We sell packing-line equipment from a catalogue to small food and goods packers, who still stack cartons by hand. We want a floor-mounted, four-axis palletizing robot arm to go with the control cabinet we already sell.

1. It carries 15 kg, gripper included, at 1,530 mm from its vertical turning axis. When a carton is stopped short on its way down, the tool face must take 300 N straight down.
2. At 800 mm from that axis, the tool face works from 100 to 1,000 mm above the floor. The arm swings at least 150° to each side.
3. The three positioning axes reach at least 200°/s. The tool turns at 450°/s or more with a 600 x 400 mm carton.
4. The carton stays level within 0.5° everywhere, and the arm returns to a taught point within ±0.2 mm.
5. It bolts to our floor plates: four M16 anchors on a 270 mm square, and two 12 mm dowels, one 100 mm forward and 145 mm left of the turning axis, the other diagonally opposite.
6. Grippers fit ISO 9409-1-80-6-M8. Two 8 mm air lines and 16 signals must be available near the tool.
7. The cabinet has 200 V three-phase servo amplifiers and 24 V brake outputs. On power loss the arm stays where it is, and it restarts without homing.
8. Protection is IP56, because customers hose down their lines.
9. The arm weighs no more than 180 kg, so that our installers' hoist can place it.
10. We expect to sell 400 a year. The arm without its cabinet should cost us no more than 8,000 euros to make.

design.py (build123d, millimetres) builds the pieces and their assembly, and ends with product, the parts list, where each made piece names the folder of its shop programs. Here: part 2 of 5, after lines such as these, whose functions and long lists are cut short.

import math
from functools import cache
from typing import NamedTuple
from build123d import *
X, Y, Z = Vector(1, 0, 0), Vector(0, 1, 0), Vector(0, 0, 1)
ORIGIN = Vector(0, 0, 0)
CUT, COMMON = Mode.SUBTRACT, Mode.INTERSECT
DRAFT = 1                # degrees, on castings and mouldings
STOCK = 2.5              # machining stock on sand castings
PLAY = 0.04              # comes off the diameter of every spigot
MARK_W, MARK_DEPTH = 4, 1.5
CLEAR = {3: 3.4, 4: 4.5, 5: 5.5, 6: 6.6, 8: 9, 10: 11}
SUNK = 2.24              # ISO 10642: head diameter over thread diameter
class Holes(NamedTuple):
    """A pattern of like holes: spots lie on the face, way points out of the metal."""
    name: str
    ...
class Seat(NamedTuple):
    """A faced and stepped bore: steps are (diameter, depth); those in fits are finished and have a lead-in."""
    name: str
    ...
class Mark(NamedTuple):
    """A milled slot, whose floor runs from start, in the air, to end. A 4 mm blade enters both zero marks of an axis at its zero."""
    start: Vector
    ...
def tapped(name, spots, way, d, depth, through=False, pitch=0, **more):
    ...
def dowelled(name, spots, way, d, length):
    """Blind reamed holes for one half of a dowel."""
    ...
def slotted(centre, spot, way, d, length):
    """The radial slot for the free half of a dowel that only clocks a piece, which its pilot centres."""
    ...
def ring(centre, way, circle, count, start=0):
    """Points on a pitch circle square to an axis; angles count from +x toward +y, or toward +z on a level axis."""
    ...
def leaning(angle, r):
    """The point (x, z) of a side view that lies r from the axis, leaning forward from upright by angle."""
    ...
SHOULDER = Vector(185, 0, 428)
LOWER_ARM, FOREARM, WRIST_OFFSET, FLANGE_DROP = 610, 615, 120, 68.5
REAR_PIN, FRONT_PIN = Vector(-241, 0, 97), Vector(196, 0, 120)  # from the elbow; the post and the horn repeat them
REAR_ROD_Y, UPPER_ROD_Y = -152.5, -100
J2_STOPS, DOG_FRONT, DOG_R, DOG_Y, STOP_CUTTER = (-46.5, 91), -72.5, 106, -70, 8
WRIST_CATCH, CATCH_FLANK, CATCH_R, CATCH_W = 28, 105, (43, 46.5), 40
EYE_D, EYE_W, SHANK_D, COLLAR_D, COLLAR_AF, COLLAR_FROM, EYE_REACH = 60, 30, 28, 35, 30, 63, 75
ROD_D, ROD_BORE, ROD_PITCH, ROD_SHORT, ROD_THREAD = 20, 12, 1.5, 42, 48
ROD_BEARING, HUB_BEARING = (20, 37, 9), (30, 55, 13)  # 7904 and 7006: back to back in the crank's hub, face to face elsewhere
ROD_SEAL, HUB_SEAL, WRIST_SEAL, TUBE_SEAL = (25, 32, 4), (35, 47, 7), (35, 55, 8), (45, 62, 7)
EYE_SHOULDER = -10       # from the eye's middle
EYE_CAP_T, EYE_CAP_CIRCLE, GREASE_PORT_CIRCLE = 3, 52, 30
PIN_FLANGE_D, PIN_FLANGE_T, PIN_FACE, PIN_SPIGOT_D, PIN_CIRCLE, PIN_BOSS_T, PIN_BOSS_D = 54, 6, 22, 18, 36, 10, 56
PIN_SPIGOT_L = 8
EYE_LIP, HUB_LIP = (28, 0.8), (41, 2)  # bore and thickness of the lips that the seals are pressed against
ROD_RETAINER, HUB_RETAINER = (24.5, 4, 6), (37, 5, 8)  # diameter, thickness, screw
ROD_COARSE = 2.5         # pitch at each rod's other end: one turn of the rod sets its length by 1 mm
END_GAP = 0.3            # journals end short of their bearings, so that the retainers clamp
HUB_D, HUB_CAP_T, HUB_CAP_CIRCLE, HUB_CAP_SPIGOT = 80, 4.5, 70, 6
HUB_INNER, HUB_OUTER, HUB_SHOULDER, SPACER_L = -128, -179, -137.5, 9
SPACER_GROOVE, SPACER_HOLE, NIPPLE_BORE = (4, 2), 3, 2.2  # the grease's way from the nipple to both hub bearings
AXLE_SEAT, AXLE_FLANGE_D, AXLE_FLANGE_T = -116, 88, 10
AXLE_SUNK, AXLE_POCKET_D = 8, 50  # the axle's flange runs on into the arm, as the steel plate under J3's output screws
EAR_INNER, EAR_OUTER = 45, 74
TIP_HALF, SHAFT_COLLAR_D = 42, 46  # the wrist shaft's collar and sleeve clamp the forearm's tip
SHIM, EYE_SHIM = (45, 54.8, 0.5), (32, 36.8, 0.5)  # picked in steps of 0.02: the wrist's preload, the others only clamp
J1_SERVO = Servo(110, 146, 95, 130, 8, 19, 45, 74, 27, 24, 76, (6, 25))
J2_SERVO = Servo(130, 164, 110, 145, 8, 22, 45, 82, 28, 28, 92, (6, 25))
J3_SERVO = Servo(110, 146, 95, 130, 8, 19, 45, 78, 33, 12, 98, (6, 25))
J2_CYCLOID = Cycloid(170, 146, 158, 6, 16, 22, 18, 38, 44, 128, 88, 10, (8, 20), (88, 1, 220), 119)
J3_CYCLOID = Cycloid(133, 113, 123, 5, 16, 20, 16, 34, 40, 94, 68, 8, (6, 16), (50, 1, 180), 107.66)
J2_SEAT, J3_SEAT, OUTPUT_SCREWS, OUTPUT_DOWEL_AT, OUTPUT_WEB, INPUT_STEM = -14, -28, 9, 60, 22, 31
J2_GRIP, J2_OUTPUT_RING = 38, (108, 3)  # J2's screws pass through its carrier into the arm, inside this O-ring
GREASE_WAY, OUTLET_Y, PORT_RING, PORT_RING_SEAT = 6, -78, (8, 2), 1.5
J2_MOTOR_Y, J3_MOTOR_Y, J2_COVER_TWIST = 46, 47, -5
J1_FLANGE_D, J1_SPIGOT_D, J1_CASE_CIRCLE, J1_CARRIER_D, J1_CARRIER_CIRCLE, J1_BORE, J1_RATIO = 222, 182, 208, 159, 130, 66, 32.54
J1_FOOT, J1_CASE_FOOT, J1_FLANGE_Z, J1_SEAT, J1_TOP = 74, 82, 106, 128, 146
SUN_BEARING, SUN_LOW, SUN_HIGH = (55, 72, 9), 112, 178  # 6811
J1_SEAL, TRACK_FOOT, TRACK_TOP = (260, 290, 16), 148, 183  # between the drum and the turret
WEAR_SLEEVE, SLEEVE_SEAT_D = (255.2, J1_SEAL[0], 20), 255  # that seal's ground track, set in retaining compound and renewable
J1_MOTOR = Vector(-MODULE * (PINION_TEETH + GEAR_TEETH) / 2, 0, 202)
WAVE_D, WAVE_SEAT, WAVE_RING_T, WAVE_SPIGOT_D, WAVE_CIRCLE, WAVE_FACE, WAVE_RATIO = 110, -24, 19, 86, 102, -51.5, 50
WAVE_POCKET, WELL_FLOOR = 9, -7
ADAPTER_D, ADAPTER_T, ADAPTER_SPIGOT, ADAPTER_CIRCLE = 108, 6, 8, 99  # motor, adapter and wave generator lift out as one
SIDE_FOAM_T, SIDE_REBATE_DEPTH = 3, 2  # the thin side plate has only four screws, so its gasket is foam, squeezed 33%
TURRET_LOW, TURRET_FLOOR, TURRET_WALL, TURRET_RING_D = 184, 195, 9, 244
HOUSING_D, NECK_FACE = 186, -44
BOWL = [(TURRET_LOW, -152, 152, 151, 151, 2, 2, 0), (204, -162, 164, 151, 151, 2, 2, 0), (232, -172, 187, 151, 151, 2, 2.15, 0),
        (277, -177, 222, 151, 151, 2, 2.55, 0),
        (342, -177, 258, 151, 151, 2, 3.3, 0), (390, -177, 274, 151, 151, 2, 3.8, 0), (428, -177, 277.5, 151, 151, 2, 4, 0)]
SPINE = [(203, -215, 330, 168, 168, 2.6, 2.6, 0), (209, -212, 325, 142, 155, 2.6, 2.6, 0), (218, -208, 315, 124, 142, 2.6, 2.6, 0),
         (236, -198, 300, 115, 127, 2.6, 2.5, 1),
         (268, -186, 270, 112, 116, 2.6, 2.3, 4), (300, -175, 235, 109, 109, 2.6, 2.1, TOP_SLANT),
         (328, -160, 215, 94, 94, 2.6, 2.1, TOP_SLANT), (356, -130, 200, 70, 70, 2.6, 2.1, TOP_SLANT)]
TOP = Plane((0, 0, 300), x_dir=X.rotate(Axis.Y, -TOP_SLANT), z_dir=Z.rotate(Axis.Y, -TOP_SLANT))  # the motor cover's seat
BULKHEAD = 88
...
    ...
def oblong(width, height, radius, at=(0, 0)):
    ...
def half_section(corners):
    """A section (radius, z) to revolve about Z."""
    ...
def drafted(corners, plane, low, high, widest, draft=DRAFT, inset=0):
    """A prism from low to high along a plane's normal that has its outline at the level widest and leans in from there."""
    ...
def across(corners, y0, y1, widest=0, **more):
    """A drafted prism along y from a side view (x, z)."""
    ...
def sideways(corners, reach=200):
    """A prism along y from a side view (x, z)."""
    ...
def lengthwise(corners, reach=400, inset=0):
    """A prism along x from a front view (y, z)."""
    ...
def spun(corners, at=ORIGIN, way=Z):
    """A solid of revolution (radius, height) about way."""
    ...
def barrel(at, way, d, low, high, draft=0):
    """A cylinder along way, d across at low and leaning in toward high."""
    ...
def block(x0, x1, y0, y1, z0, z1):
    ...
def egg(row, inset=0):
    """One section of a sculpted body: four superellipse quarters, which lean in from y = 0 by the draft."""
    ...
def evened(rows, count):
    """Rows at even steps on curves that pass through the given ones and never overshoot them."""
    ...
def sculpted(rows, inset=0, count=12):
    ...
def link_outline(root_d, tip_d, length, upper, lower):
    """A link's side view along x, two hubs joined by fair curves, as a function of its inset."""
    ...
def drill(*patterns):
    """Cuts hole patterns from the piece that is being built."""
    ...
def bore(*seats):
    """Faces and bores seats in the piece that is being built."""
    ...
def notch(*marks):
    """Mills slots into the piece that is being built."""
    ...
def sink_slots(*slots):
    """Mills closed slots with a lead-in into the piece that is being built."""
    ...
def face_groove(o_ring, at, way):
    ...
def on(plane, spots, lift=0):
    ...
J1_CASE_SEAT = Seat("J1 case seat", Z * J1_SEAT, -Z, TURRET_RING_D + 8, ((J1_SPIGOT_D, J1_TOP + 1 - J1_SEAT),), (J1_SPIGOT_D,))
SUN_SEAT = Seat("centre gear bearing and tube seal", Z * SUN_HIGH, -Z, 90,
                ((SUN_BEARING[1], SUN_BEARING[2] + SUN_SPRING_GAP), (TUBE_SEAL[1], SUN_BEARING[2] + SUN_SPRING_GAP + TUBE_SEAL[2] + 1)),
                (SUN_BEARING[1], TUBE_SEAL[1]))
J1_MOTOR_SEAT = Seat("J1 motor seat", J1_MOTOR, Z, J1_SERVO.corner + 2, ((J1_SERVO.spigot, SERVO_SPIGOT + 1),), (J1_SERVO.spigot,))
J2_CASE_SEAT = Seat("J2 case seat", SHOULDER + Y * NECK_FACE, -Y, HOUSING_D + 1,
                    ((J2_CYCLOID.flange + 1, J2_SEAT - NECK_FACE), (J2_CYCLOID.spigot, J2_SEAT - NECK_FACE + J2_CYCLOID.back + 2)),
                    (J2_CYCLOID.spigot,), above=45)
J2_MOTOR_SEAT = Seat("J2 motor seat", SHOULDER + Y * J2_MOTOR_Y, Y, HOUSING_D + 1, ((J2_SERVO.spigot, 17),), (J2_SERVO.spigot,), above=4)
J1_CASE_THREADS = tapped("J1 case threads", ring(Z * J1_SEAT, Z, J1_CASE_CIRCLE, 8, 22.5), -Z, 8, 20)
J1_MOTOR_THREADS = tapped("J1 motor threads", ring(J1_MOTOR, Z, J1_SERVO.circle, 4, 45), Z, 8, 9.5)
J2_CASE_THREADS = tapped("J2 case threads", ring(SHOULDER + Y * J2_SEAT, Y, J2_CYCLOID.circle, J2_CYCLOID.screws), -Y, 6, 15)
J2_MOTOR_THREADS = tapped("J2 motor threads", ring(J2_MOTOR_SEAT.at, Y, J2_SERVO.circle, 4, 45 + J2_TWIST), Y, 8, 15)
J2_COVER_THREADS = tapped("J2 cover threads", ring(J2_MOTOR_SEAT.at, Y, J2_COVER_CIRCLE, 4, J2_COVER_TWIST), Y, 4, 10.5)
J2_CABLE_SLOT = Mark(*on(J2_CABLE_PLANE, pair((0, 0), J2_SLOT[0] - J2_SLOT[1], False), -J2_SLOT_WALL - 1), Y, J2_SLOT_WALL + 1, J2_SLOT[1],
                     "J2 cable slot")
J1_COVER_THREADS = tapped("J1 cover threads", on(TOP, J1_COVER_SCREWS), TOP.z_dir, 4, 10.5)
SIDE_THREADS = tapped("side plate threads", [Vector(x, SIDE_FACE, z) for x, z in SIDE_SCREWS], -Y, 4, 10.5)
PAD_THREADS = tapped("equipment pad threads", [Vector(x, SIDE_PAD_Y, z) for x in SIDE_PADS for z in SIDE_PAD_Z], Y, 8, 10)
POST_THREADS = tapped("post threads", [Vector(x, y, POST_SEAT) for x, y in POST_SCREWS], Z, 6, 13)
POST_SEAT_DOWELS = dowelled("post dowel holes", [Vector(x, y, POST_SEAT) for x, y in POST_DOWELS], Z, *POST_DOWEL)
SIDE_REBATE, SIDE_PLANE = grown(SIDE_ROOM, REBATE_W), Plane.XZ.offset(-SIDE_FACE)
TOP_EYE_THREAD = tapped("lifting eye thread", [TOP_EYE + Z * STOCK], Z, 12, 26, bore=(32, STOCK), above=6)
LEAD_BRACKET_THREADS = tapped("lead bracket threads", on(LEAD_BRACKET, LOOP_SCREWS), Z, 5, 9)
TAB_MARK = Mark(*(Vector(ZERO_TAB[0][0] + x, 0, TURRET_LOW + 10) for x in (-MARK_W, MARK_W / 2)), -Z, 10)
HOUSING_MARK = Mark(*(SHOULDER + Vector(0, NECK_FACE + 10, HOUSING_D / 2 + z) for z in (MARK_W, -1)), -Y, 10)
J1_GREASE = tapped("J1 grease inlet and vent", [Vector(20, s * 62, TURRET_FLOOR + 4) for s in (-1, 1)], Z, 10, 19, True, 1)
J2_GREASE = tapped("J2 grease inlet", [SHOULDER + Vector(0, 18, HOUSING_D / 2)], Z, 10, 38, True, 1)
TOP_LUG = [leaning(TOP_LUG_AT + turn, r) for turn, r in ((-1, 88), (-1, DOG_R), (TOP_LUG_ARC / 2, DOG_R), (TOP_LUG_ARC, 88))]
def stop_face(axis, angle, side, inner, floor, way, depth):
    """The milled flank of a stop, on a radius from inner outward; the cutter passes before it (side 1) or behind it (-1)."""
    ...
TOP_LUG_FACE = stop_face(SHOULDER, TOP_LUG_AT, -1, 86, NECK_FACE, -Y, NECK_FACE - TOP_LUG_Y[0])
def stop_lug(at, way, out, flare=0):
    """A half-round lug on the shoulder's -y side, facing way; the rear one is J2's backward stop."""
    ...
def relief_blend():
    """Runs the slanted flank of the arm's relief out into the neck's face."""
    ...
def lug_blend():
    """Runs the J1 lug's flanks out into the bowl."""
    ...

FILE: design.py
@cache
def turret_body():
    """The turret as cast: a bowl that sweeps up into the shoulder housing, with the motor room behind it."""
    bowl = sculpted(BOWL)
    with BuildPart() as neck:
        add(lengthwise(NECK_FRONT))
        add(across(NECK_SIDE, -180, 180), mode=COMMON)
        add(block(0, 150, -200, NECK_FACE, 0, 260), mode=CUT)
    with BuildPart() as spine:
        add(sculpted(SPINE, count=14))
        add(across(ARM_RELIEF, -180, NECK_FACE + 4, NECK_FACE + 4, draft=-DRAFT), mode=CUT)
        ridge = spine.edges().filter_by(lambda edge: edge.center().Y < 2 * NECK_FACE and edge.center().X > ARM_RELIEF[-1][0])
        fillet(ridge.sort_by(SortBy.LENGTH)[-1], RELIEF_BLEND)
        add(block(-200, 200, -200, 200, 170, 206))
    with BuildPart() as turret:
        add([spine.part, neck.part])
        add(bowl, mode=COMMON)
        add(TOP * block(-300, BULKHEAD, -200, 200, 0, 100), mode=CUT)
        add(barrel(SHOULDER, Y, HOUSING_D + 3, J2_MOTOR_Y + STOCK + 0.5, 140, -2), mode=CUT)
        r, lean = HOUSING_D / 2, 46 * slope(DRAFT)
        add(spun([(0, NECK_FACE - STOCK), (r - lean, NECK_FACE - STOCK), (r, 0), (r - lean, J2_MOTOR_Y + STOCK), (0, J2_MOTOR_Y + STOCK)],
                 SHOULDER, Y))
        add(spun([(0, 400), (5, 400), (15, 450), (15, TOP_EYE.Z + STOCK - 0.5), (0, TOP_EYE.Z + STOCK)], (TOP_EYE.X, 0, 0)))
        add(across(SIDE_BOX, SIDE_FACE - STOCK, -75, -75, inset=-90 * slope(DRAFT)))
        add(across(oblong(POST_FOOT[1] - POST_FOOT[0], 20, 3, (sum(POST_FOOT[:2]) / 2, POST_SEAT + STOCK - 10)), POST_FOOT[2] - 2,
                   POST_FOOT[3] + 2, POST_FOOT[3] + 2))
        add([lug_blend(), *(across(lug, -LUG_HALF, LUG_HALF, draft=2) for lug in (J1_LUG, ZERO_TAB))])
        for x in SIDE_PADS:
            add(across(oblong(21, 82, 9, (x, sum(SIDE_PAD_Z) / 2)), 112, SIDE_PAD_Y + STOCK, 112, draft=3, inset=-2.5))
        add([stop_lug(FRONT_LUG, Vector(0.88, 0, 0.48), 50, 25), stop_lug(REAR_LUG, Z, 48)])
        add([relief_blend() & bowl, across(TOP_LUG, *TOP_LUG_Y, TOP_LUG_Y[1]).moved(Pos(SHOULDER))])
        skirt, track = TURRET_RING_D / 2, SLEEVE_SEAT_D / 2 + STOCK  # the cone between them leads the wear sleeve onto its seat
        add(spun([(0, J1_SEAT - STOCK), (skirt, J1_SEAT - STOCK), (skirt, TRACK_FOOT), (track, TRACK_FOOT + 14), (track, TURRET_LOW + 1),
                  (0, TURRET_LOW + 1)]))
    return turret.part


@cache
def turret_room():
    """The cored motor room, which runs on into the neck and the side box."""
    wall = TURRET_WALL
    with BuildPart() as neck:
        add(lengthwise([NECK_FRONT[0], (NECK_FRONT[0][0], 170), *NECK_FRONT[4:]], inset=wall))
        add(block(60, 300, -200, 200, 0, ROOM_ROOF), mode=COMMON)
    with BuildPart() as room:
        add(sculpted([(TURRET_FLOOR - 4, *SPINE[3][1:-1], 0), *SPINE[3:]], wall))
        add(across(ARM_RELIEF, -180, NECK_FACE + wall + 2, inset=-wall - 1, draft=0), mode=CUT)
        add(block(-300, 300, -200, 200, ROOM_ROOF, 400), mode=CUT)
        add(neck.part)
        add(TOP * block(-300, BULKHEAD + wall, -200, 200, -COVER_LEDGE, 100), mode=CUT)  # the bulkhead, and the cover's seat along it
        add(sculpted(BOWL, wall + 1), mode=COMMON)
        add([barrel(SHOULDER, Y, HOUSING_D, -100, 100), barrel(SHOULDER, Y, HOUSING_D + 2 * wall + 4, 38, 120),
             block(-200, 300, -200, 200, 0, TURRET_FLOOR)], mode=CUT)
        mouth = Solid.extrude(Face(egg(SPINE[5], 13)).moved(Location(TOP.z_dir * -16)), TOP.z_dir * 20)
        add(mouth & (TOP * block(-300, BULKHEAD - 10, -200, 200, -50, 50)))
        add(across(SIDE_ROOM, SIDE_FACE - 4, -60, draft=0))
        add(J2_CABLE_PLANE * lengthwise(J2_CABLE_WAY, J2_SLOT[0] / 2 + 2))
        for u, v in J1_COVER_SCREWS:
            add(TOP * drafted(oblong(COVER_BOSS_W, 30, COVER_BOSS_W / 2 - 0.5, (u, v + math.copysign(15 - COVER_BOSS_W / 2, v))), Plane.XY,
                              -COVER_BOSS_H, 6, 0, 0), mode=CUT)
        add([barrel(J1_MOTOR, Z, J1_SERVO.corner + 1, -12, STOCK), barrel(ORIGIN, Z, 80, TURRET_LOW, J1_MOTOR.Z - 1)], mode=CUT)
        add([barrel(spot, Z, 22, -8, 0) for spot in J1_GREASE.spots], mode=CUT)
        add(LEAD_BRACKET * drafted(oblong(40, LOOP_W + 2, 4, (-18, 0)), Plane.XY, -8, 0, 0, 0), mode=CUT)
        add(barrel(J1_MOTOR, Z, J1_SERVO.corner + 3, STOCK, 14))
        r, ceiling = J1_SPIGOT_D / 2 - 3, SUN_HIGH + 2
        add(spun([(0, J1_SEAT - 4), (r, J1_SEAT - 4), (r, ceiling, 4), (44, ceiling), (42, SUN_HIGH - STOCK), (25, SUN_HIGH - STOCK),
                  (25, 212), (0, 212)]))
        add(barrel(J1_MOTOR, Z, 58, J1_TOP + 3 - J1_MOTOR.Z, 6))
    return room.part


def shoulder_room():
    """The cored bore of the shoulder housing."""
    wide, seat, motor = J2_CYCLOID.flange / 2 - 2.5, J2_CYCLOID.spigot / 2 - 3, J2_SERVO.spigot / 2 - 3
    return spun([(0, -70), (wide, -70), (wide, J2_SEAT - STOCK), (seat, J2_SEAT - STOCK), (seat, 3), (64, 9), (57, 13), (57, 30, 3), (motor, 30),
                 (motor, 75), (0, 75)], SHOULDER, Y)


def make_turret():
    with BuildPart() as turret:
        add(turret_body())
        add([turret_room(), shoulder_room()], mode=CUT)
        add(block(-200, 300, SIDE_FACE, SIDE_PAD_Y, 0, 600), mode=COMMON)
        extrude(sketch(POST_POCKET, Plane.XY.offset(POST_SEAT)), 12, dir=Z, mode=CUT)
        extrude(sketch(SIDE_REBATE, SIDE_PLANE), SIDE_REBATE_DEPTH, dir=Y, mode=CUT)
        bore(J1_CASE_SEAT, SUN_SEAT, J1_MOTOR_SEAT, J2_CASE_SEAT, J2_MOTOR_SEAT)
        r = SLEEVE_SEAT_D / 2
        revolve(half_section([(r, TRACK_FOOT), (r + 2 * STOCK, TRACK_FOOT), (r + 2 * STOCK, TRACK_TOP), (r, TRACK_TOP)]), Axis.Z, mode=CUT)
        notch(TAB_MARK, HOUSING_MARK, TOP_LUG_FACE, J2_CABLE_SLOT)
        drill(J1_CASE_THREADS, J1_MOTOR_THREADS, J2_CASE_THREADS, J2_MOTOR_THREADS, J2_COVER_THREADS, J1_COVER_THREADS,
              SIDE_THREADS, PAD_THREADS, POST_THREADS, POST_SEAT_DOWELS, TOP_EYE_THREAD, J1_GREASE, J2_GREASE, LEAD_BRACKET_THREADS)
    return turret.part


# ---------------------------------------------------------------- anchor post, about its pin
def pin_seat(at, way, thick, above):
    """The face and the spigot bore that take a rod pin."""
    return Seat("pin seat", at, way, EYE_D + 4, ((PIN_SPIGOT_D, thick + 0.5),), (PIN_SPIGOT_D,), above)


def pin_holes(seat):
    return Holes("pin screw holes", ring(seat.at, Y, PIN_CIRCLE, 8), seat.way, CLEAR[4], seat.steps[0][1])


POST_AT = SHOULDER + REAR_PIN
POST_FACE = REAR_ROD_Y + PIN_FACE
POST_PARTING = POST_FACE + PIN_BOSS_T / 2
POST_FOOT_Z = POST_SEAT - POST_AT.Z
POST_BACK = Seat("screw face", Y * (POST_FACE + PIN_BOSS_T), Y, PIN_BOSS_D + 4, above=2)
POST_FRONT = pin_seat(Y * POST_FACE, -Y, PIN_BOSS_T, 2)
POST_HOLES = Holes("foot screw holes", [Vector(x - POST_AT.X, y, POST_FOOT_Z) for x, y in POST_SCREWS], -Z, CLEAR[6], POST_FOOT_T)
POST_FOOT_DOWELS = dowelled("dowel holes", [Vector(x - POST_AT.X, y, POST_FOOT_Z) for x, y in POST_DOWELS], -Z, *POST_DOWEL)
POST_LAND_Z = POST_FOOT_Z + POST_FOOT_T - POST_LAND_DEPTH


@cache
def post_body():
    x0, x1, y0, y1 = POST_FOOT[0] - POST_AT.X, POST_FOOT[1] - POST_AT.X, *POST_FOOT[2:]
    low, top = POST_FOOT_Z - STOCK, POST_FOOT_Z + POST_FOOT_T
    with BuildPart() as post:
        add(across([(x0 + 1, top - 4), (x1 - 13, top - 4), (20, -8), (-26, -8)], POST_FACE + 0.5, POST_FACE + PIN_BOSS_T - 0.5,
                   POST_PARTING, draft=3))
        r, reach = PIN_BOSS_D / 2, PIN_BOSS_T / 2 + 2
        add(spun([(0, -reach), (r - 0.4, -reach), (r, 0), (r - 0.4, reach), (0, reach)], Y * POST_PARTING, Y))
        add(across([(x0, low, 2), (x1, low, 2), (x1, top, 2), (x0, top, 2)], y0, y1, POST_PARTING))
        middle = (x0 + x1) / 2 - 5
        rib = across([(middle - 6, top - 5), (middle + 6, top - 5), (4, -20), (-8, -20)], y0 + 2, POST_PARTING, POST_PARTING, draft=3)
        add(rib & lengthwise([(y0 + 8, top - 6), (y0 + 8, top + 2), (POST_FACE + 1, -55), (POST_PARTING + 1, -55),
                              (POST_PARTING + 1, top - 6)]))
    return post.part


def make_post():
    with BuildPart() as post:
        add(post_body())
        split(bisect_by=Plane.XY.offset(POST_FOOT_Z))
        for x0, x1 in POST_LANDS:
            extrude(sketch(oblong(x1 - x0, 10, 5, ((x0 + x1) / 2, POST_LAND_Z + 5)), Plane.XZ.offset(-POST_FACE)), 40, dir=-Y, mode=CUT)
        bore(POST_BACK, POST_FRONT)
        drill(POST_HOLES, POST_FOOT_DOWELS, pin_holes(POST_FRONT))
    return post.part


# ---------------------------------------------------------------- lower arm, about the shoulder
HEAD_AT = Z * LOWER_ARM
J2_OUTPUT_Y, J3_OUTPUT_Y = J2_SEAT - J2_CYCLOID.length, J3_SEAT - J3_CYCLOID.length
HUB_SEAT = Seat("J2 output seat", Y * ARM_SKIRT_Y, Y, 2 * DOG_R + 4,
                ((J2_CYCLOID.spigot + 4, ARM_SKIRT_Y - J2_OUTPUT_Y - 4), (J2_CYCLOID.output, ARM_SKIRT_Y - J2_OUTPUT_Y)),
                (J2_CYCLOID.output,))
HEAD_SEAT = Seat("J3 output seat", HEAD_AT + Y * ARM_HEAD_Y, Y, ARM_HEAD_D + 2,
                 ((J3_CYCLOID.spigot + 4, ARM_HEAD_Y - J3_OUTPUT_Y - 4), (J3_CYCLOID.output, ARM_HEAD_Y - J3_OUTPUT_Y)),
                 (J3_CYCLOID.output,))
CAP_SEAT = Seat("cap seat", Y * ARM_HUB_FACE, -Y, CAP_D + 3, ((CAP_D, CAP_T + 2), (CAP_D - 11, J2_OUTPUT_Y - OUTPUT_WEB - ARM_HUB_FACE)),
                (CAP_D,), above=1)
AXLE_BORE = Seat("crank axle seat", HEAD_AT + Y * AXLE_SEAT, -Y, 104,
                 ((AXLE_FLANGE_D, AXLE_SUNK), (AXLE_POCKET_D, J3_OUTPUT_Y - OUTPUT_WEB - AXLE_SEAT)), (AXLE_FLANGE_D,), above=8)
OUTPUTS = [(Y * J2_OUTPUT_Y, J2_CYCLOID), (HEAD_AT + Y * J3_OUTPUT_Y, J3_CYCLOID)]
J2_OUTPUT_THREADS = tapped("J2 output threads", ring(OUTPUTS[0][0], Y, J2_CYCLOID.output_circle, OUTPUT_SCREWS), Y, J2_CYCLOID.output_screw, 24)
J3_OUTPUT_HOLES = Holes("J3 output screw holes", ring(OUTPUTS[1][0], Y, J3_CYCLOID.output_circle, OUTPUT_SCREWS), Y,
                        CLEAR[J3_CYCLOID.output_screw], J3_OUTPUT_Y - AXLE_SEAT + STOCK)
OUTPUT_SLOTS = [slotted(at, *ring(at, Y, unit.output_circle, 1, OUTPUT_DOWEL_AT), Y, *unit.dowel) for at, unit in OUTPUTS]
STRAP_THREADS = tapped("strap threads", [Vector(x + s * STRAP_SPAN / 2, ARM_PAD_Y, z) for x, z in ARM_PADS for s in (-1, 1)],
                       -Y, 5, 11)
BRACKET_SCREWS = [(s * BRACKET_SPAN / 2, 0) for s in (-1, 1)]
BRACKET_THREADS = tapped("cable bracket threads", [p for plane in WINDOW_BRACKETS for p in on(plane, BRACKET_SCREWS)], -Y, 5, 9)
LOOP_THREADS = tapped("loop bracket and earth lead threads", on(LOOP_BRACKET, [*LOOP_SCREWS, ARM_BOND]), Y, 5, 10)

# Old grease leaves each reducer through its carrier, and the arm by a plug in the rim behind the hub or the head
J2_OUTLET_WAY, J3_OUTLET_WAY = (Holes("grease way", ring(at, Y, *unit.outlet), Y, GREASE_WAY, at.Y - OUTLET_Y + GREASE_WAY / 2, through=False,
                                      bore=seat) for (at, unit), seat in zip(OUTPUTS, (None, (PORT_RING[0] + 2 * PORT_RING[1], PORT_RING_SEAT))))
OUTLETS = [tapped("grease outlet", ring((0, OUTLET_Y, at.Z), Y, rim, *unit.outlet[1:]), X.rotate(Axis.Y, -unit.outlet[2]), 10, 10, pitch=1)
           for (at, unit), rim in zip(OUTPUTS, (ARM_HUB_D, ARM_HEAD_D))]
OUTLET_BORES = [Holes("grease way", port.spots, port.way, GREASE_WAY, (rim - unit.outlet[0]) / 2, through=False)
                for port, (_, unit), rim in zip(OUTLETS, OUTPUTS, (ARM_HUB_D, ARM_HEAD_D))]
DOG_FACE = stop_face(ORIGIN, DOG_FRONT, 1, ARM_SKIRT_D / 2, TOP_LUG_Y[0] - 2, Y, ARM_SKIRT_Y - TOP_LUG_Y[0] + 2)
SKIRT_MARK = Mark(*(Vector(0, ARM_SKIRT_Y - 10, ARM_SKIRT_D / 2 + z) for z in (MARK_W, 0)), Y, 10)
HEAD_MARK = Mark(*(Vector(0, ARM_HEAD_Y - 4, z) for z in (ZERO_BOSS[0] - MARK_W - 2, LOWER_ARM - FORE_ROOT_D / 2)), Y, 3)


def rounded_link(body, *radii):
    """Rounds the -y and the +y rim of a link that is a side view cut by a front view."""
    for side, radius in zip((-1, 1), radii):
        flanks = [f for f in body.faces() if f.normal_at().Y * side > 0.8]
        body = body.fillet(radius, [e for f in flanks
                                    for e in f.edges() if sum(any(e.is_same(other) for other in g.edges()) for g in flanks) == 1])
    return body


@cache
def arm_shell(inset=0):
    view = link_outline(ARM_HUB_D, ARM_HEAD_D, LOWER_ARM, ARM_FRONT, ARM_REAR)
    side = drafted(view, Plane(ORIGIN, x_dir=Z, z_dir=Y), -170, -40, -40 if inset else ARM_PARTING, 0 if inset else DRAFT, inset)
    sections = []
    for z, outer, inner, crown in evened(ARM, 24):
        half = 2 * CROWN_SPAN
        wall = inset and inset + (WINDOW_LIP - inset) * min(abs(2 * z / LOWER_ARM - 1) * 2, 1) ** 2
        face = [Vector(x, outer + wall + fall * crown, z) for x, fall in ((-half, 4), (0, -4), (half, 4))]
        back = [face[-1], Vector(half, inner - inset, z), Vector(-half, inner - inset, z), face[0]]
        sections.append(Wire([Edge.make_bezier(*face), *(Edge.make_line(a, b) for a, b in zip(back, back[1:]))]))
    return rounded_link((side & Solid.make_loft(sections)).solid(), *((3, 3) if inset else ARM_EDGE))


def axle_boss():
    return barrel(HEAD_AT, -Y, 100, 110, STOCK - AXLE_SEAT, 5)


def arm_dog():
    """Drawn as it lies on the turret's rear lug, then turned back to the upright arm."""
    land, front = REAR_LUG.Z - SHOULDER.Z, DOG_FRONT + J2_STOPS[0] + 1
    side = [leaning(front, 76), leaning(front, DOG_R), (-math.sqrt(DOG_R ** 2 - land ** 2), land, 2), (-36, land)]
    return across(side, DOG_Y, ARM_SKIRT_Y + STOCK, draft=0).rotate(Axis.Y, -J2_STOPS[0])


def arm_windows(floor=-88):
    return [across(window, -180, floor, floor, draft=-DRAFT) for window in (LOW_WINDOW, TOP_WINDOW)]


def cast_recess(seat):
    """The hollow that the pattern leaves in a blind seat."""
    d, depth = seat.steps[-1]
    return barrel(seat.at, -seat.way, d - 2 * STOCK + 0.6, -4, depth - STOCK, 2)


@cache
def arm_body():
    with BuildPart() as arm:
        add(arm_shell())
        r = ARM_SKIRT_D / 2
        add(spun([(0, -74), (r - 13, -74), (r, -58, 2), (r, ARM_SKIRT_Y + STOCK), (0, ARM_SKIRT_Y + STOCK)], ORIGIN, Y))
        add(barrel(HEAD_AT, Y, ARM_HEAD_D - 2, -88, ARM_HEAD_Y + STOCK, DRAFT))
        add([axle_boss(), arm_dog()])
        for x, z in ARM_PADS:
            add(across(oblong(64, 24, 11.5, (x, z)), ARM_PAD_Y - STOCK, -135, -135, draft=8, inset=-2))
        add(drafted([(-99, -14, 13), (-74, -14, 2), (-74, 14, 2), (-99, 14, 13)], Plane((0, 0, 134), x_dir=Y, z_dir=X), 70, 85, 70, 3))  # D-shaped boss
        add(across(oblong(26, ZERO_BOSS[1] - ZERO_BOSS[0], 6, (0, sum(ZERO_BOSS) / 2)), -80, ARM_HEAD_Y - 1, -80, draft=5))
        add([barrel(ARM_PORT, Y, ARM_PORT_BOSS, -12, 0, 8), LOOP_BRACKET * drafted(oblong(*LOOP_PAD), Plane.XY, -10, STOCK, STOCK, -5)])
        add([cast_recess(seat) for seat in (HUB_SEAT, HEAD_SEAT, CAP_SEAT, AXLE_BORE)], mode=CUT)
    return arm.part


@cache
def arm_room():
    """The cored inside, open through both windows and the harness port; it narrows to flat ends with rounded corners, so that the flanks run out thick into the hubs."""
    inside, r = sideways(ARM_ROOM), ARM_PORT_D / 2
    with BuildPart() as room:
        add(arm_shell(ARM_WALL))
        add(inside, mode=COMMON)
        add(arm_windows())
        add([block(-120, 120, ARM_HUB_FACE - 0.8, 0, -100, LOWER_ARM / 2) - inside,
             block(-120, 120, ARM[-1][1] - 0.8, 0, LOWER_ARM / 2, 700) - inside], mode=CUT)
        add(spun([(0, -22), (r + 8, -22), (r, -14, 6), (r, -3, 4), (r + 3, 0), (r + 3, 1), (0, 1)], ARM_PORT, Y))
        add(axle_boss(), mode=CUT)
        add([plane * drafted(oblong(BRACKET_W, 16, 7), Plane.XY, -24, STOCK, STOCK, -5) for plane in WINDOW_BRACKETS], mode=CUT)
    return room.part


def make_lower_arm():
    with BuildPart() as arm:
        add(arm_body())
        add(arm_room(), mode=CUT)
        add([block(x - 40, x + 40, ARM_PAD_Y - 5, ARM_PAD_Y, z - 15, z + 15) for x, z in ARM_PADS], mode=CUT)
        for plane in WINDOW_BRACKETS:
            extrude(sketch(oblong(BRACKET_W + 10, 20, 10), plane), STOCK + 1, dir=plane.z_dir, mode=CUT)
        extrude(sketch(oblong(*LOOP_PAD), LOOP_BRACKET, -2), STOCK + 1, dir=Y, mode=CUT)
        bore(HUB_SEAT, HEAD_SEAT, CAP_SEAT, AXLE_BORE)
        add(face_groove(J2_OUTPUT_RING, OUTPUTS[0][0], Y), mode=CUT)
        notch(SKIRT_MARK, HEAD_MARK, DOG_FACE)
        sink_slots(*OUTPUT_SLOTS)
        drill(J2_OUTPUT_THREADS, J3_OUTPUT_HOLES, STRAP_THREADS, BRACKET_THREADS, LOOP_THREADS, J2_OUTLET_WAY, J3_OUTLET_WAY)
        drill(*OUTLETS)
        drill(*OUTLET_BORES)
    return arm.part


# ---------------------------------------------------------------- forearm, about the elbow
TIP_AT, TIP_CORE = X * FOREARM, WRIST_SEAL[0] - 2 * STOCK
J3_CASE_SEAT = Seat("J3 case seat", Y * FORE_RIM_Y, -Y, FORE_ROOT_D,
                    ((J3_CYCLOID.flange + 1, J3_SEAT - FORE_RIM_Y), (J3_CYCLOID.spigot, J3_SEAT - FORE_RIM_Y + J3_CYCLOID.back + 2)),
                    (J3_CYCLOID.spigot,))
J3_MOTOR_SEAT = Seat("J3 motor seat", Y * J3_MOTOR_Y, Y, 154, ((J3_SERVO.spigot, 17),), (J3_SERVO.spigot,))
TIP_SEAT = Seat("wrist shaft bore", TIP_AT - Y * TIP_HALF, -Y, 60, ((WRIST_SEAL[0], 2 * TIP_HALF + 3),), (WRIST_SEAL[0],))
TIP_BACK = Seat("wrist shaft boss", TIP_AT + Y * TIP_HALF, Y, 60)
J3_CASE_THREADS = tapped("J3 case threads", ring(Y * J3_SEAT, Y, J3_CYCLOID.circle, J3_CYCLOID.screws), -Y, 5, 12)
J3_MOTOR_THREADS = tapped("J3 motor threads", ring(J3_MOTOR_SEAT.at, Y, J3_SERVO.circle, 4, 45), Y, 8, 20)
USER_PLATE_THREADS = tapped("connector plate threads", on(USER_PLATE, USER_PLATE_SCREWS), Y, 4, 9)
FORE_PAD_THREADS = tapped("equipment pad threads",
                          [Vector(x, s * FORE_PAD_SPAN / 2, FORE_PAD_Z) for x in FORE_PADS for s in (-1, 1)], Z, 6, 10)
ELBOW_PLATE_THREADS = tapped("cable plate threads", on(ELBOW_PLATE, ELBOW_PLATE_SCREWS), Z, 5, 11)
LEAD_CLAMP_THREADS = tapped("lead clamp threads", on(LEAD_CLAMP, [(0, s * SMALL_CLAMP_SPAN / 2) for s in (-1, 1)]), Y, 5, 7.5)
J3_INLET = tapped("J3 grease inlet", [Vector(0, 20, -FORE_ROOT_D / 2)], -Z, 10, 28, True, 1)
WEEP_HOLES = [Holes("weep hole", [at], -Z.rotate(Axis.Y, lean), WEEP_D, FORE_WALL + 2) for at, lean in WEEPS]
ROOT_MARK = Mark(*(Vector(0, FORE_RIM_Y + 12, -FORE_ROOT_D / 2 - z) for z in (4 + MARK_W, 3)), -Y, 10)


@cache
def forearm_shell(inset=0):
    side = across(link_outline(FORE_ROOT_D, FORE_TIP_D, FOREARM, FORE_TOP, FORE_BELLY), -60, 60, inset=inset)
    half = [(-100, FORE_HALF), (440, FORE_HALF, 2500), (700, FORE_HALF - 5)]
    plan = Solid.extrude(sketch([*half, *((x, -y, *r) for x, y, *r in half[::-1])], Plane.XY.offset(-100), inset), Z * 200)
    return rounded_link((side & plan).solid(), FORE_EDGE - inset, FORE_EDGE - inset)


@cache
def forearm_body():
    with BuildPart() as arm:
        add(forearm_shell())
        add([barrel(ORIGIN, -Y, FORE_ROOT_D - 3, 25, STOCK - FORE_RIM_Y, DRAFT), barrel(ORIGIN, Y, 151, 25, J3_MOTOR_Y + STOCK, 3)])
        add([barrel(TIP_AT, way, 56, 30, TIP_HALF + STOCK, 5) for way in (Y, -Y)])
        flank, root = CATCH_FLANK + WRIST_CATCH, FORE_TIP_D / 2 - 4
        dog = [leaning(flank, root), leaning(flank, CATCH_R[1]), leaning(flank + 10, CATCH_R[1]), leaning(flank + 32, root)]
        add(across(dog, -CATCH_W / 2, CATCH_W / 2).moved(Pos(TIP_AT)))
        for x in FORE_PADS:
            add(across([(x - 14, 66), (x + 14, 66), (x + 13, FORE_PAD_Z + STOCK + 0.5, 2), (x - 13, FORE_PAD_Z + STOCK + 0.5, 2)], -44, 44))
        x, z = ELBOW_PLATE.origin.X, ELBOW_PLATE.origin.Z + STOCK + 0.5
        add(across([(x - 18, 62), (x + 16, 62), (x + 16, z, 2), (x - 18, z, 2)], -1, 28))
        add(LEAD_CLAMP * drafted([(-9, -23, 3), (34, -23, 3), (9, 23, 3), (-9, 23, 3)], Plane.XY, -6, STOCK, -6, 3))
        add(across(oblong(14, 12, 3, (0, -FORE_ROOT_D / 2 + 2)), FORE_RIM_Y + 2, 0, draft=2))  # takes the zero mark
        add(USER_PLATE * drafted(oblong(96, USER_PLATE_W - 2, 6, (-3, 0)), Plane.XY, -14, STOCK, -14, 3, -0.8))
    return arm.part


@cache
def forearm_room():
    """The cored inside, open through the oval and under the connector plate."""
    with BuildPart() as room:
        add(forearm_shell(FORE_WALL))
        add(block(*FORE_ROOM, -60, 60, -100, 100), mode=COMMON)
        add(USER_PLATE * block(-52, 46, -40, 40, -14, 0), mode=CUT)
        add(block(FORE_PADS[1] - 14, FORE_PADS[1] + 14, -60, 60, 70, 100), mode=CUT)
        add(across(oblong(*OVAL_SIZE, OVAL_R, OVAL_AT), 20, 75, 20, draft=0))
        add(USER_PLATE * drafted(oblong(*USER_WINDOW, 12, (1, 0)), Plane.XY, -25, 28, 0, 0))
    return room.part


def elbow_room():
    """The cored bore of the forearm's root."""
    wide, seat, motor = J3_CYCLOID.flange / 2 - 2.5, J3_CYCLOID.spigot / 2 - 3, J3_SERVO.spigot / 2 - 3
    return spun([(0, -85), (wide, -85), (wide, J3_SEAT - STOCK), (seat, J3_SEAT - STOCK), (seat, 31, 4), (motor, 31), (motor, 75), (0, 75)],
                ORIGIN, Y)


def tip_room():
    return barrel(TIP_AT, Y, TIP_CORE, -64, 64)


def make_forearm():
    with BuildPart() as arm:
        add(forearm_body())
        add([forearm_room(), elbow_room(), tip_room()], mode=CUT)
        add([block(-60, 140, -60, 60, FORE_PAD_Z, 110), ELBOW_PLATE * block(-25, 22, -40, 10, 0, 5),
             USER_PLATE * block(-60, 60, -40, 40, 0, 5),
             LEAD_CLAMP * block(-12, 38, -26, 26, 0, 5)], mode=CUT)
        bore(J3_CASE_SEAT, J3_MOTOR_SEAT, TIP_SEAT, TIP_BACK)
        notch(ROOT_MARK)
        drill(J3_CASE_THREADS, J3_MOTOR_THREADS, USER_PLATE_THREADS, FORE_PAD_THREADS, ELBOW_PLATE_THREADS, LEAD_CLAMP_THREADS,
              J3_INLET, *WEEP_HOLES)
    return arm.part


# ---------------------------------------------------------------- bell crank, about the elbow
FINE_STOCK = 1           # machining stock on investment castings
REAR_BOSS = REAR_PIN + Y * (REAR_ROD_Y - PIN_FACE - PIN_BOSS_T)
FRONT_BOSS = FRONT_PIN + Y * (UPPER_ROD_Y - PIN_FACE - PIN_BOSS_T)
CRANK_BORE = Seat("hub bearing seat", Y * HUB_OUTER, -Y, HUB_D + 2,
                  ((HUB_BEARING[1], HUB_SHOULDER - HUB_OUTER), (HUB_SEAL[1], HUB_INNER - HUB_OUTER - HUB_LIP[1])),
                  (HUB_BEARING[1], HUB_SEAL[1]), above=5)
CRANK_BOSSES = [(REAR_BOSS, REAR_BOSS_T, PIN_BOSS_D), (FRONT_BOSS, FRONT_BOSS_T, FRONT_FACE_D)]
CRANK_FACES = [Seat("pin screw face", at + Y * (PIN_BOSS_T - thick), -Y, d + 2, above=5) for at, thick, d in CRANK_BOSSES]
CRANK_PINS = [pin_seat(at + Y * PIN_BOSS_T, Y, thick, 8) for at, thick, _ in CRANK_BOSSES]
CRANK_BACK = Seat("hub face", Y * HUB_INNER, Y, HUB_D + 2, above=2)
CRANK_CAP_THREADS = tapped("hub cap threads", ring(CRANK_BORE.at, Y, HUB_CAP_CIRCLE, 6), -Y, 4, 13)
NIPPLE_THREAD = tapped("grease nipple thread", [Vector(0, HUB_SHOULDER - HUB_BEARING[2] - SPACER_L / 2, -HUB_D / 2)], -Z, 6, 13, True)


def crank_layer(outer, inner, reach=290):
    """The room between two depths behind the crank's outer face, which slants inward along the front arm."""
    face = [(-reach, CRANK_FACE), (CRANK_BEND[0], CRANK_FACE), (CRANK_BEND[1], CRANK_TIP + 0.5), (reach, CRANK_TIP + 0.5)]
    corners = [(x, y + outer) for x, y in face] + [(x, y + inner) for x, y in face[::-1]]
    return Solid.extrude(sketch(corners, Plane.XY.offset(-reach)), Z * 2 * reach)


@cache
def crank_body():
    web = sideways(CRANK_WEB)
    with BuildPart() as crank:
        add([web & crank_layer(0, CRANK_T), *(web & Solid.extrude(sketch(neck), Z * 150) for neck in (CRANK_NECK, REAR_NECK))])
        add([sideways(window) for window in CRANK_WINDOWS], mode=CUT)
        chord = web - web.moved(Location(Z * -CRANK_CHORD))
        plan = [(-200, CRANK_FACE + 2), (CRANK_BEND[0] - 20, CRANK_FACE + 2), (CRANK_BEND[0], CRANK_FACE - 1),
                (CRANK_BEND[0] + 16, CRANK_FACE - 1),
                (CRANK_BEND[1] + 6, CRANK_TIP + 1), (CRANK_BEND[1] + 6, FRONT_BOSS.Y + 11), (0, -143), (-40, -143),
                (-200, CRANK_FACE + CRANK_T - 1)]
        add(chord & Solid.extrude(sketch(plan, Plane.XY.offset(70)), Z * 80))
        add((web - web.moved(Location(Z * CRANK_CHORD))) & Solid.extrude(sketch(CRANK_STRUT), Z * 150))
        rims = web - (web.moved(Location(Z * -CRANK_LIP)) & web.moved(Location(Z * 2 * CRANK_LIP)))
        plan = [(CRANK_BEND[0] - 4, CRANK_FACE + 4), (CRANK_BEND[0] - 4, CRANK_FACE - 1), (60, CRANK_FACE + 6, 150),
                (CRANK_BEND[1] + 10, CRANK_TIP - 3), (CRANK_BEND[1] + 10, CRANK_TIP + 8)]
        add(rims & Solid.extrude(sketch(plan), Z * 150))
        extrude(sketch(oblong(27, 39, 4, (0, CRANK_FACE + 20.5)), Plane.XY.offset(30)), 61, dir=Z)
        add(barrel(ORIGIN, Y, HUB_D, HUB_OUTER - FINE_STOCK, HUB_INNER + FINE_STOCK))
        add(sideways(CRANK_THROAT) & crank_layer(-3, CRANK_T + 3.5))
        face, back = PIN_BOSS_T - FRONT_BOSS_T - FINE_STOCK, PIN_BOSS_T + FINE_STOCK
        add(barrel(REAR_BOSS, Y, PIN_BOSS_D, PIN_BOSS_T - REAR_BOSS_T - FINE_STOCK, back))
        add(spun([(0, face), (FRONT_FACE_D / 2 - 1, face), (PIN_BOSS_D / 2, face + 6), (PIN_BOSS_D / 2, back), (0, back)], FRONT_BOSS, Y))
        add([barrel(ORIGIN, Y, HUB_BEARING[1] - 3, -200, HUB_SHOULDER - 1.5), barrel(ORIGIN, Y, HUB_LIP[0], -200, -100)], mode=CUT)
    return crank.part


def make_crank():
    with BuildPart() as crank:
        add(crank_body())
        bore(CRANK_BORE, *CRANK_FACES, *CRANK_PINS, CRANK_BACK)
        drill(CRANK_CAP_THREADS, NIPPLE_THREAD, *map(pin_holes, CRANK_PINS))
    return crank.part


# ---------------------------------------------------------------- wrist housing, about its pivot
J4_AT = X * WRIST_OFFSET
HORN_FACE = UPPER_ROD_Y + PIN_FACE
WAVE_BORE = Seat("J4 unit seat", J4_AT + Z * WAVE_SEAT, -Z, WRIST_D + 4, ((WAVE_SPIGOT_D, WELL_FLOOR - WAVE_SEAT + 3),), (WAVE_SPIGOT_D,))
ADAPTER_SEAT = Seat("motor adapter seat", J4_AT + Z * WELL_FLOOR, Z, ADAPTER_D + 2, ((WAVE_SPIGOT_D, 3),), (WAVE_SPIGOT_D,))
EAR_SEATS = [Seat("pivot bearing seat", way * EAR_OUTER, way, HUB_D + 3, ((HUB_BEARING[1], EAR_OUTER - EAR_INNER + 1),), (HUB_BEARING[1],))
             for way in (-Y, Y)]
HORN_SEATS = [pin_seat(FRONT_PIN + Y * HORN_FACE, -Y, HORN_BACK - HORN_FACE, 12),
              Seat("pin screw face", FRONT_PIN + Y * HORN_BACK, Y, 48, above=45)]
EAR_THREADS = [tapped("cap threads", ring(seat.at, Y, HUB_CAP_CIRCLE, 6, 30), seat.way, 4, 13) for seat in EAR_SEATS]
WAVE_THREADS = tapped("J4 unit threads", ring(WAVE_BORE.at, Z, WAVE_CIRCLE, 12, 15), -Z, 4, 12.5)
ADAPTER_THREADS = tapped("motor adapter threads", ring(ADAPTER_SEAT.at, Z, ADAPTER_CIRCLE, 4, 30), Z, 5, WELL_FLOOR - WAVE_SEAT, True)
HOSE_THREADS = tapped("tool hose threads", [Vector(HOSE_AT[0], s * HOSE_AT[1], WAVE_SEAT) for s in (-1, 1)], -Z, 6, 12, bore=(12, 2), above=1)
WRIST_MARK = Mark(*(J4_AT + Vector(WRIST_D / 2 + out, 0, WAVE_SEAT + 10) for out in (MARK_W, MARK_W / 2 - MARK_DEPTH)), -Z, 10)
WRIST_BRACKET_THREADS = tapped("cable bracket threads", on(WRIST_BRACKET, WRIST_BRACKET_SCREWS), Y, 5, 14, True)


def horn_section(height, x, y, wide, deep, turn):
    points = [Vector(wide * math.cos(k * math.pi / 12), deep * math.sin(k * math.pi / 12)) for k in range(6, 30)]
    return Pos(x, y, height) * Rot(0, 0, turn) * Wire([Edge.make_spline(points, periodic=True, parameters=list(range(25)))])


@cache
def wrist_body():
    toward = Plane(J4_AT, x_dir=X.rotate(Axis.Z, HORN_TURN), z_dir=Z)
    with BuildPart() as wrist:
        add(Solid.make_loft([horn_section(*row) for row in evened(HORN, 16)]))
        fork = [(0, -37), (56, WAVE_SEAT - 0.5), (WRIST_OFFSET - 8, WAVE_SEAT - 0.5), (WRIST_OFFSET - 8, WRIST_TOP + 8), (0, WRIST_TOP + 8)]
        add(across(fork, -WRIST_SIDE, WRIST_SIDE))
        r, foot = HUB_D / 2 - 0.5, WRIST_SIDE - 0.5
        flare = [(0, foot), (r + EAR_BLEND + 2, foot), (r + 1.5, foot + 1.5, EAR_BLEND), (r, EAR_OUTER), (0, EAR_OUTER)]
        add([spun(flare, ORIGIN, way) & across(fork, -EAR_OUTER, EAR_OUTER, inset=0.3) for way in (Y, -Y)])
        add(toward * sideways(HORN_SCOOP), mode=CUT)
        add(sideways(HORN_RAMP), mode=CUT)
        for way in (Y, -Y):
            r = HUB_D / 2
            add(spun([(0, EAR_INNER), (r + 1, EAR_INNER), (r + 0.5, 63), (r, EAR_OUTER + STOCK), (0, EAR_OUTER + STOCK)], ORIGIN, way))
        add(barrel(FRONT_PIN, Y, PIN_BOSS_D + 2, HORN_FACE - STOCK, HORN_BACK + STOCK))
        add(WRIST_BRACKET * drafted(oblong(22, 44, 5), Plane.XY, -12, STOCK, -12, 3))
    return wrist.part


@cache
def wrist_room():
    """The cored fork, motor well and bores."""
    with BuildPart() as room:
        extrude(sketch(oblong(2 * FORK_GAP + 30, 2 * EAR_INNER, 6, (-15, 0)), Plane.XY.offset(-45)), 95, dir=Z)
        add(sideways(FORK_RELIEF, EAR_INNER - 1))  # clears the forearm when it hangs 100 degrees below level
        ledge = [leaning(CATCH_FLANK, CATCH_R[0]), leaning(CATCH_FLANK, FORK_GAP + 6), (FORK_GAP + 4, 14)]
        add(sideways(ledge, CATCH_W / 2 + 4), mode=CUT)
        add(block(0, WRIST_OFFSET - 52, -WELL_DRAIN[0] / 2, WELL_DRAIN[0] / 2, WELL_FLOOR - 1, WELL_FLOOR - 1 + WELL_DRAIN[1]))  # drain
        add(barrel(ORIGIN, Y, HUB_BEARING[1] - 5, -95, 95))
        floor, r, core = WELL_FLOOR + STOCK, WELL_D / 2, WAVE_SPIGOT_D / 2 - 3
        add(spun([(0, -30), (core, -30), (core, floor), (r - 2, floor, 1.5), (r, 150), (0, 150)], J4_AT))
    return room.part


def make_wrist_housing():
    with BuildPart() as wrist:
        add(wrist_body())
        add(wrist_room(), mode=CUT)
        add(WRIST_BRACKET * block(-15, 15, -26, 26, 0, 5), mode=CUT)
        bore(WAVE_BORE, ADAPTER_SEAT, *EAR_SEATS, *HORN_SEATS)
        notch(WRIST_MARK)
        drill(*EAR_THREADS, WAVE_THREADS, ADAPTER_THREADS, HOSE_THREADS, WRIST_BRACKET_THREADS, pin_holes(HORN_SEATS[0]))
    return wrist.part


# ---------------------------------------------------------------- motor covers
def screw_well(corners, high, draft, inset):
    """The room over a cover's screw, with its floor blended in; or with inset, the room of the wall round it."""
    if inset:
        return drafted(corners, Plane.XY, -5, high, -5, -draft)
    well = drafted(corners, Plane.XY, COVER_FOOT, high, COVER_FOOT, -draft)
    return well.fillet(COVER_BLEND, well.edges().group_by(Axis.Z)[0])


def blend_wells(shape, wells):
    """Rounds the edges where the walls of the screw wells meet a cover's skin."""
    seams = [edge for edge in shape.edges() if edge.geom_type in (GeomType.BSPLINE, GeomType.HYPERBOLA)]
    fillet([edge for edge in seams if any(well.is_inside(edge @ 0.5, 0.01) for well in wells)], COVER_BLEND)


def j1_cover_shape(inset=0):
    """The turret cover's outside, or with inset its inside."""
    rows = [(height - inset * min(max(height, 0) / 45, 1), rear, *rest) for height, rear, *rest in J1_COVER]
    with BuildPart() as shape:
        add(sculpted(rows, inset))
        add(across([(-200, -3 * bool(inset)), (BULKHEAD - 1 - inset, -3 * bool(inset)), (BULKHEAD - 3 - inset, 80), (-200, 80)], -130, 130,
                   draft=0), mode=COMMON)
        fillet(shape.faces().sort_by(Axis.X)[-1].edges().filter_by(lambda edge: edge.center().Z > 1), COVER_BLEND)
        wells = [screw_well(oblong(11 + 2 * inset, 40 + 2 * inset, 5.4 + inset, (u, v + math.copysign(14.5, v))), 70, 1.5, inset)
                 for u, v in J1_COVER_SCREWS]
        add(wells, mode=CUT)
        if inset:
            blend_wells(shape, wells)
    return shape.part


J1_COVER_HOLES = Holes("screw holes", [Vector(u, v, COVER_FOOT) for u, v in J1_COVER_SCREWS], Z, CLEAR[4], COVER_FOOT + FOAM_GAP)
J2_COVER_HOLES = Holes("screw holes", ring(Z * COVER_FOOT, Z, J2_COVER_CIRCLE, 4, 45), Z, CLEAR[4], COVER_FOOT + FOAM_GAP)


def collars(holes):
    """What a cover stands on round each screw."""
    return [barrel(spot - Z * COVER_FOOT, -Z, COLLAR_HOLE - 0.3, 0, FOAM_GAP, 2) for spot in holes.spots]


def make_j1_cover():
    with BuildPart() as cover:
        add(j1_cover_shape())
        add(j1_cover_shape(COVER_WALL), mode=CUT)
        add(collars(J1_COVER_HOLES))
        drill(J1_COVER_HOLES)
    return cover.part

def j2_cover_shape(inset=0):
    """The shoulder cover's outside, or with inset its inside; four grooves let the screws in."""
    r, low = J2_COVER_D / 2 - inset, -3 * bool(inset)
    with BuildPart() as shape:
        revolve(half_section([(0, low), (r - low * slope(1.5), low), (r - J2_COVER_L * slope(1.5), J2_COVER_L - inset, J2_COVER_R - inset),
                              (0, J2_COVER_L - inset)]), Axis.Z)
        groove = oblong(40 + 2 * inset, GROOVE_W + 2 * inset, GROOVE_W / 2 - 0.5 + inset, (J2_COVER_CIRCLE / 2 + 14.5, 0))
        wells = [screw_well(groove, J2_COVER_L + 5, DRAFT, inset).rotate(Axis.Z, 45 + 90 * k) for k in range(4)]
        add(wells, mode=CUT)
        if inset:
            blend_wells(shape, wells)
    return shape.part


def make_j2_cover():
    with BuildPart() as cover:
        add(j2_cover_shape())
        add(j2_cover_shape(COVER_WALL), mode=CUT)
        add(collars(J2_COVER_HOLES))
        drill(J2_COVER_HOLES)
    return cover.part


# ---------------------------------------------------------------- rod eyes, rods and pins; z is the pivot's axis, toward the cap
EYE_SEAT = Seat("bearing seat", Z * (EYE_W / 2), Z, EYE_D + 2, ((ROD_BEARING[1], EYE_W / 2 - EYE_SHOULDER), (ROD_SEAL[1], EYE_W - EYE_LIP[1])),
                (ROD_BEARING[1], ROD_SEAL[1]), FINE_STOCK)
EYE_BACK = Seat("seal face", -Z * (EYE_W / 2), -Z, EYE_D + 2, above=FINE_STOCK)
EYE_END = Seat("lock nut face", X * EYE_REACH, X, COLLAR_D + 3, above=FINE_STOCK)
EYE_CAP_THREADS = tapped("cap threads", ring(EYE_SEAT.at, Z, EYE_CAP_CIRCLE, 6, 30), Z, 3, 8)
EYE_ROD_THREAD, EYE_COARSE_THREAD = (tapped("rod thread", [EYE_END.at], X, ROD_D, 37, pitch=pitch) for pitch in (ROD_PITCH, ROD_COARSE))
BEARINGS_END = EYE_SHOULDER + 2 * ROD_BEARING[2]


@cache
def eye_body():
    with BuildPart() as eye:
        add(barrel(ORIGIN, Z, EYE_D, -EYE_W / 2 - FINE_STOCK, EYE_W / 2 + FINE_STOCK))
        r, collar, end = SHANK_D / 2, COLLAR_D / 2, EYE_REACH + FINE_STOCK
        add(spun([(0, 18), (r + 0.5, 18), (r, COLLAR_FROM - 2, 2), (collar, COLLAR_FROM + 1, 2), (collar, end), (0, end)], ORIGIN, X))
        add([block(COLLAR_FROM - 5, end + 1, -20, 20, *sorted((s * COLLAR_AF / 2, s * 20))) for s in (-1, 1)], mode=CUT)
        for side in (-1, 1):
            extrude(sketch([(20, side * 8), (46, side * 8), (44, side * 12.5), (27, side * 15.5, 18), (20, side * 21)],
                           Plane.XY.offset(-5)), 10, dir=Z)
        add(barrel(ORIGIN, Z, EYE_LIP[0], -20, 20), mode=CUT)
    return eye.part


def make_rod_eye(thread=EYE_ROD_THREAD):
    with BuildPart() as eye:
        add(eye_body())
        bore(EYE_SEAT, EYE_BACK, EYE_END)
        drill(EYE_CAP_THREADS, thread)
    return eye.part


def make_coarse_eye():
    return make_rod_eye(EYE_COARSE_THREAD)


def broken(corners, size=0.5, at=None):
    """A turned section with its outer corners chamfered: all of them, or those listed."""
    points, out = [Vector(c) for c in corners], []
    turning = math.copysign(1, sum(a.cross(b).Z for a, b in zip(points, points[1:] + points[:1])))
    for k, p in enumerate(points):
        u, v = (p - points[k - 1]).normalized(), (points[(k + 1) % len(points)] - p).normalized()
        cut = p.X > 0 and u.cross(v).Z * turning > 0.99 and (at is None or k in at)
        out += [(round(q.X, 3), round(q.Y, 3)) for q in ((p - u * size, p + v * size) if cut else (p,))]
    return out


def turned(section, *patterns):
    """A piece that is one revolved section and some holes."""
    with BuildPart() as piece:
        revolve(half_section(section), Axis.Z)
        drill(*patterns)
    return piece.part


def rod_section(centres):
    length = centres - 2 * ROD_SHORT
    return broken([(ROD_BORE / 2, 0), (ROD_D / 2, 0), (ROD_D / 2, length), (ROD_BORE / 2, length)], 1.2, (1, 2))


def make_rear_rod():
    return turned(rod_section(LOWER_ARM))


def make_upper_rod():
    return turned(rod_section(FOREARM))


PIN_END = BEARINGS_END - END_GAP
PIN_SECTION = broken([(0, -PIN_FACE - PIN_SPIGOT_L), ((PIN_SPIGOT_D - PLAY) / 2, -PIN_FACE - PIN_SPIGOT_L),
                      ((PIN_SPIGOT_D - PLAY) / 2, -PIN_FACE), (PIN_FLANGE_D / 2, -PIN_FACE),
                      (PIN_FLANGE_D / 2, PIN_FLANGE_T - PIN_FACE), (ROD_SEAL[0] / 2, PIN_FLANGE_T - PIN_FACE),
                      (ROD_SEAL[0] / 2, EYE_SHOULDER),
                      (ROD_BEARING[0] / 2, EYE_SHOULDER), (ROD_BEARING[0] / 2, PIN_END), (0, PIN_END)])
PIN_THREADS = tapped("flange threads", ring(Z * (PIN_FLANGE_T - PIN_FACE), Z, PIN_CIRCLE, 8), Z, 4, PIN_FLANGE_T, True)
PIN_END_THREAD = tapped("retainer thread", [Z * PIN_END], Z, ROD_RETAINER[2], 14)


def make_rod_pin():
    return turned(PIN_SECTION, PIN_THREADS, PIN_END_THREAD)


def cap_section(d, thick, spigot, bore_d, depth):
    """A bearing cap on z = 0, whose spigot presses on the outer ring."""
    return broken([(0, 0), (bore_d / 2, 0), (bore_d / 2, -depth), ((spigot - PLAY) / 2, -depth), ((spigot - PLAY) / 2, 0), (d / 2, 0),
                   (d / 2, thick), (0, thick)], at=(3, 6))


EYE_CAP_SPIGOT = EYE_W / 2 - BEARINGS_END - EYE_SHIM[2]
EYE_CAP_SECTION = cap_section(EYE_D, EYE_CAP_T, ROD_BEARING[1], 33.6, EYE_CAP_SPIGOT)
EYE_CAP_HOLES = Holes("screw holes", ring(Z * EYE_CAP_T, Z, EYE_CAP_CIRCLE, 6, 30), Z, CLEAR[3], EYE_CAP_T)
GREASE_PORTS = tapped("grease ports", ring(Z * EYE_CAP_T, Z, GREASE_PORT_CIRCLE - 1, 2), Z, 3, EYE_CAP_T, True)
HUB_CAP_SECTION = cap_section(HUB_D, HUB_CAP_T, HUB_BEARING[1], 48, HUB_CAP_SPIGOT)
HUB_CAP_HOLES = Holes("screw holes", ring(Z * HUB_CAP_T, Z, HUB_CAP_CIRCLE, 6), Z, CLEAR[4], HUB_CAP_T)


def make_eye_cap():
    return turned(EYE_CAP_SECTION, EYE_CAP_HOLES, GREASE_PORTS)


def make_hub_cap():
    return turned(HUB_CAP_SECTION, HUB_CAP_HOLES)


def retainer_section(d, thick, screw):
    """An end washer for a countersunk screw."""
    r, sink = CLEAR[screw] / 2, screw * SUNK / 2
    return broken([(r, 0), (d / 2, 0), (d / 2, thick), (sink, thick), (r, thick - sink + r)], 0.4, (1, 2))


def make_small_retainer():
    return turned(retainer_section(*ROD_RETAINER))


def make_large_retainer():
    return turned(retainer_section(*HUB_RETAINER))


def sleeve_section(inner, outer, length, groove=None):
    """groove: the width and depth of one round the middle."""
    r, middle = outer / 2, length / 2
    waist = [(r - groove[1] * sunk, middle + s * groove[0] / 2) for sunk, s in ((0, -1), (1, -1), (1, 1), (0, 1))] if groove else []
    corners = [(inner / 2, 0), (r, 0), *waist, (r, length), (inner / 2, length)]
    return broken(corners, 0.3, (0, 1, len(corners) - 2, len(corners) - 1))


# The spacers are ground to one length, so that the retainer preloads the hub's matched bearings. These stand back to back, with the
# wide faces of their outer rings on the spacer, because the upper rod pulls beside them
SPACER_BORE, SPACER_D = 47, HUB_BEARING[1] - 0.1
INNER_SPACER_SECTION = sleeve_section(HUB_BEARING[0] + 0.1, 37, SPACER_L)
OUTER_SPACER_SECTION = sleeve_section(SPACER_BORE, SPACER_D, SPACER_L, SPACER_GROOVE)
SPACER_HOLES = [Holes("grease holes", [Z * (SPACER_L / 2) + way * (SPACER_D / 2 - SPACER_GROOVE[1])], way, SPACER_HOLE,
                      (SPACER_D - SPACER_BORE) / 2 - SPACER_GROOVE[1]) for way in (X, Y, -X, -Y)]


def make_inner_spacer():
    return turned(INNER_SPACER_SECTION)


def make_outer_spacer():
    return turned(OUTER_SPACER_SECTION, *SPACER_HOLES)


AXLE_SHOULDER = AXLE_SEAT - HUB_SHOULDER
AXLE_END = AXLE_SHOULDER + 2 * HUB_BEARING[2] + SPACER_L - END_GAP
AXLE_SECTION = broken([(0, -AXLE_SUNK), ((AXLE_FLANGE_D - PLAY) / 2, -AXLE_SUNK), ((AXLE_FLANGE_D - PLAY) / 2, AXLE_FLANGE_T),
                       (HUB_SEAL[0] / 2, AXLE_FLANGE_T), (HUB_SEAL[0] / 2, AXLE_SHOULDER), (HUB_BEARING[0] / 2, AXLE_SHOULDER),
                       (HUB_BEARING[0] / 2, AXLE_END), (0, AXLE_END)])
AXLE_HOLES = Holes("J3 output screw holes", ring(Z * AXLE_FLANGE_T, Z, J3_CYCLOID.output_circle, OUTPUT_SCREWS), Z,
                   CLEAR[J3_CYCLOID.output_screw], AXLE_FLANGE_T + AXLE_SUNK, bore=(14, 8.5))
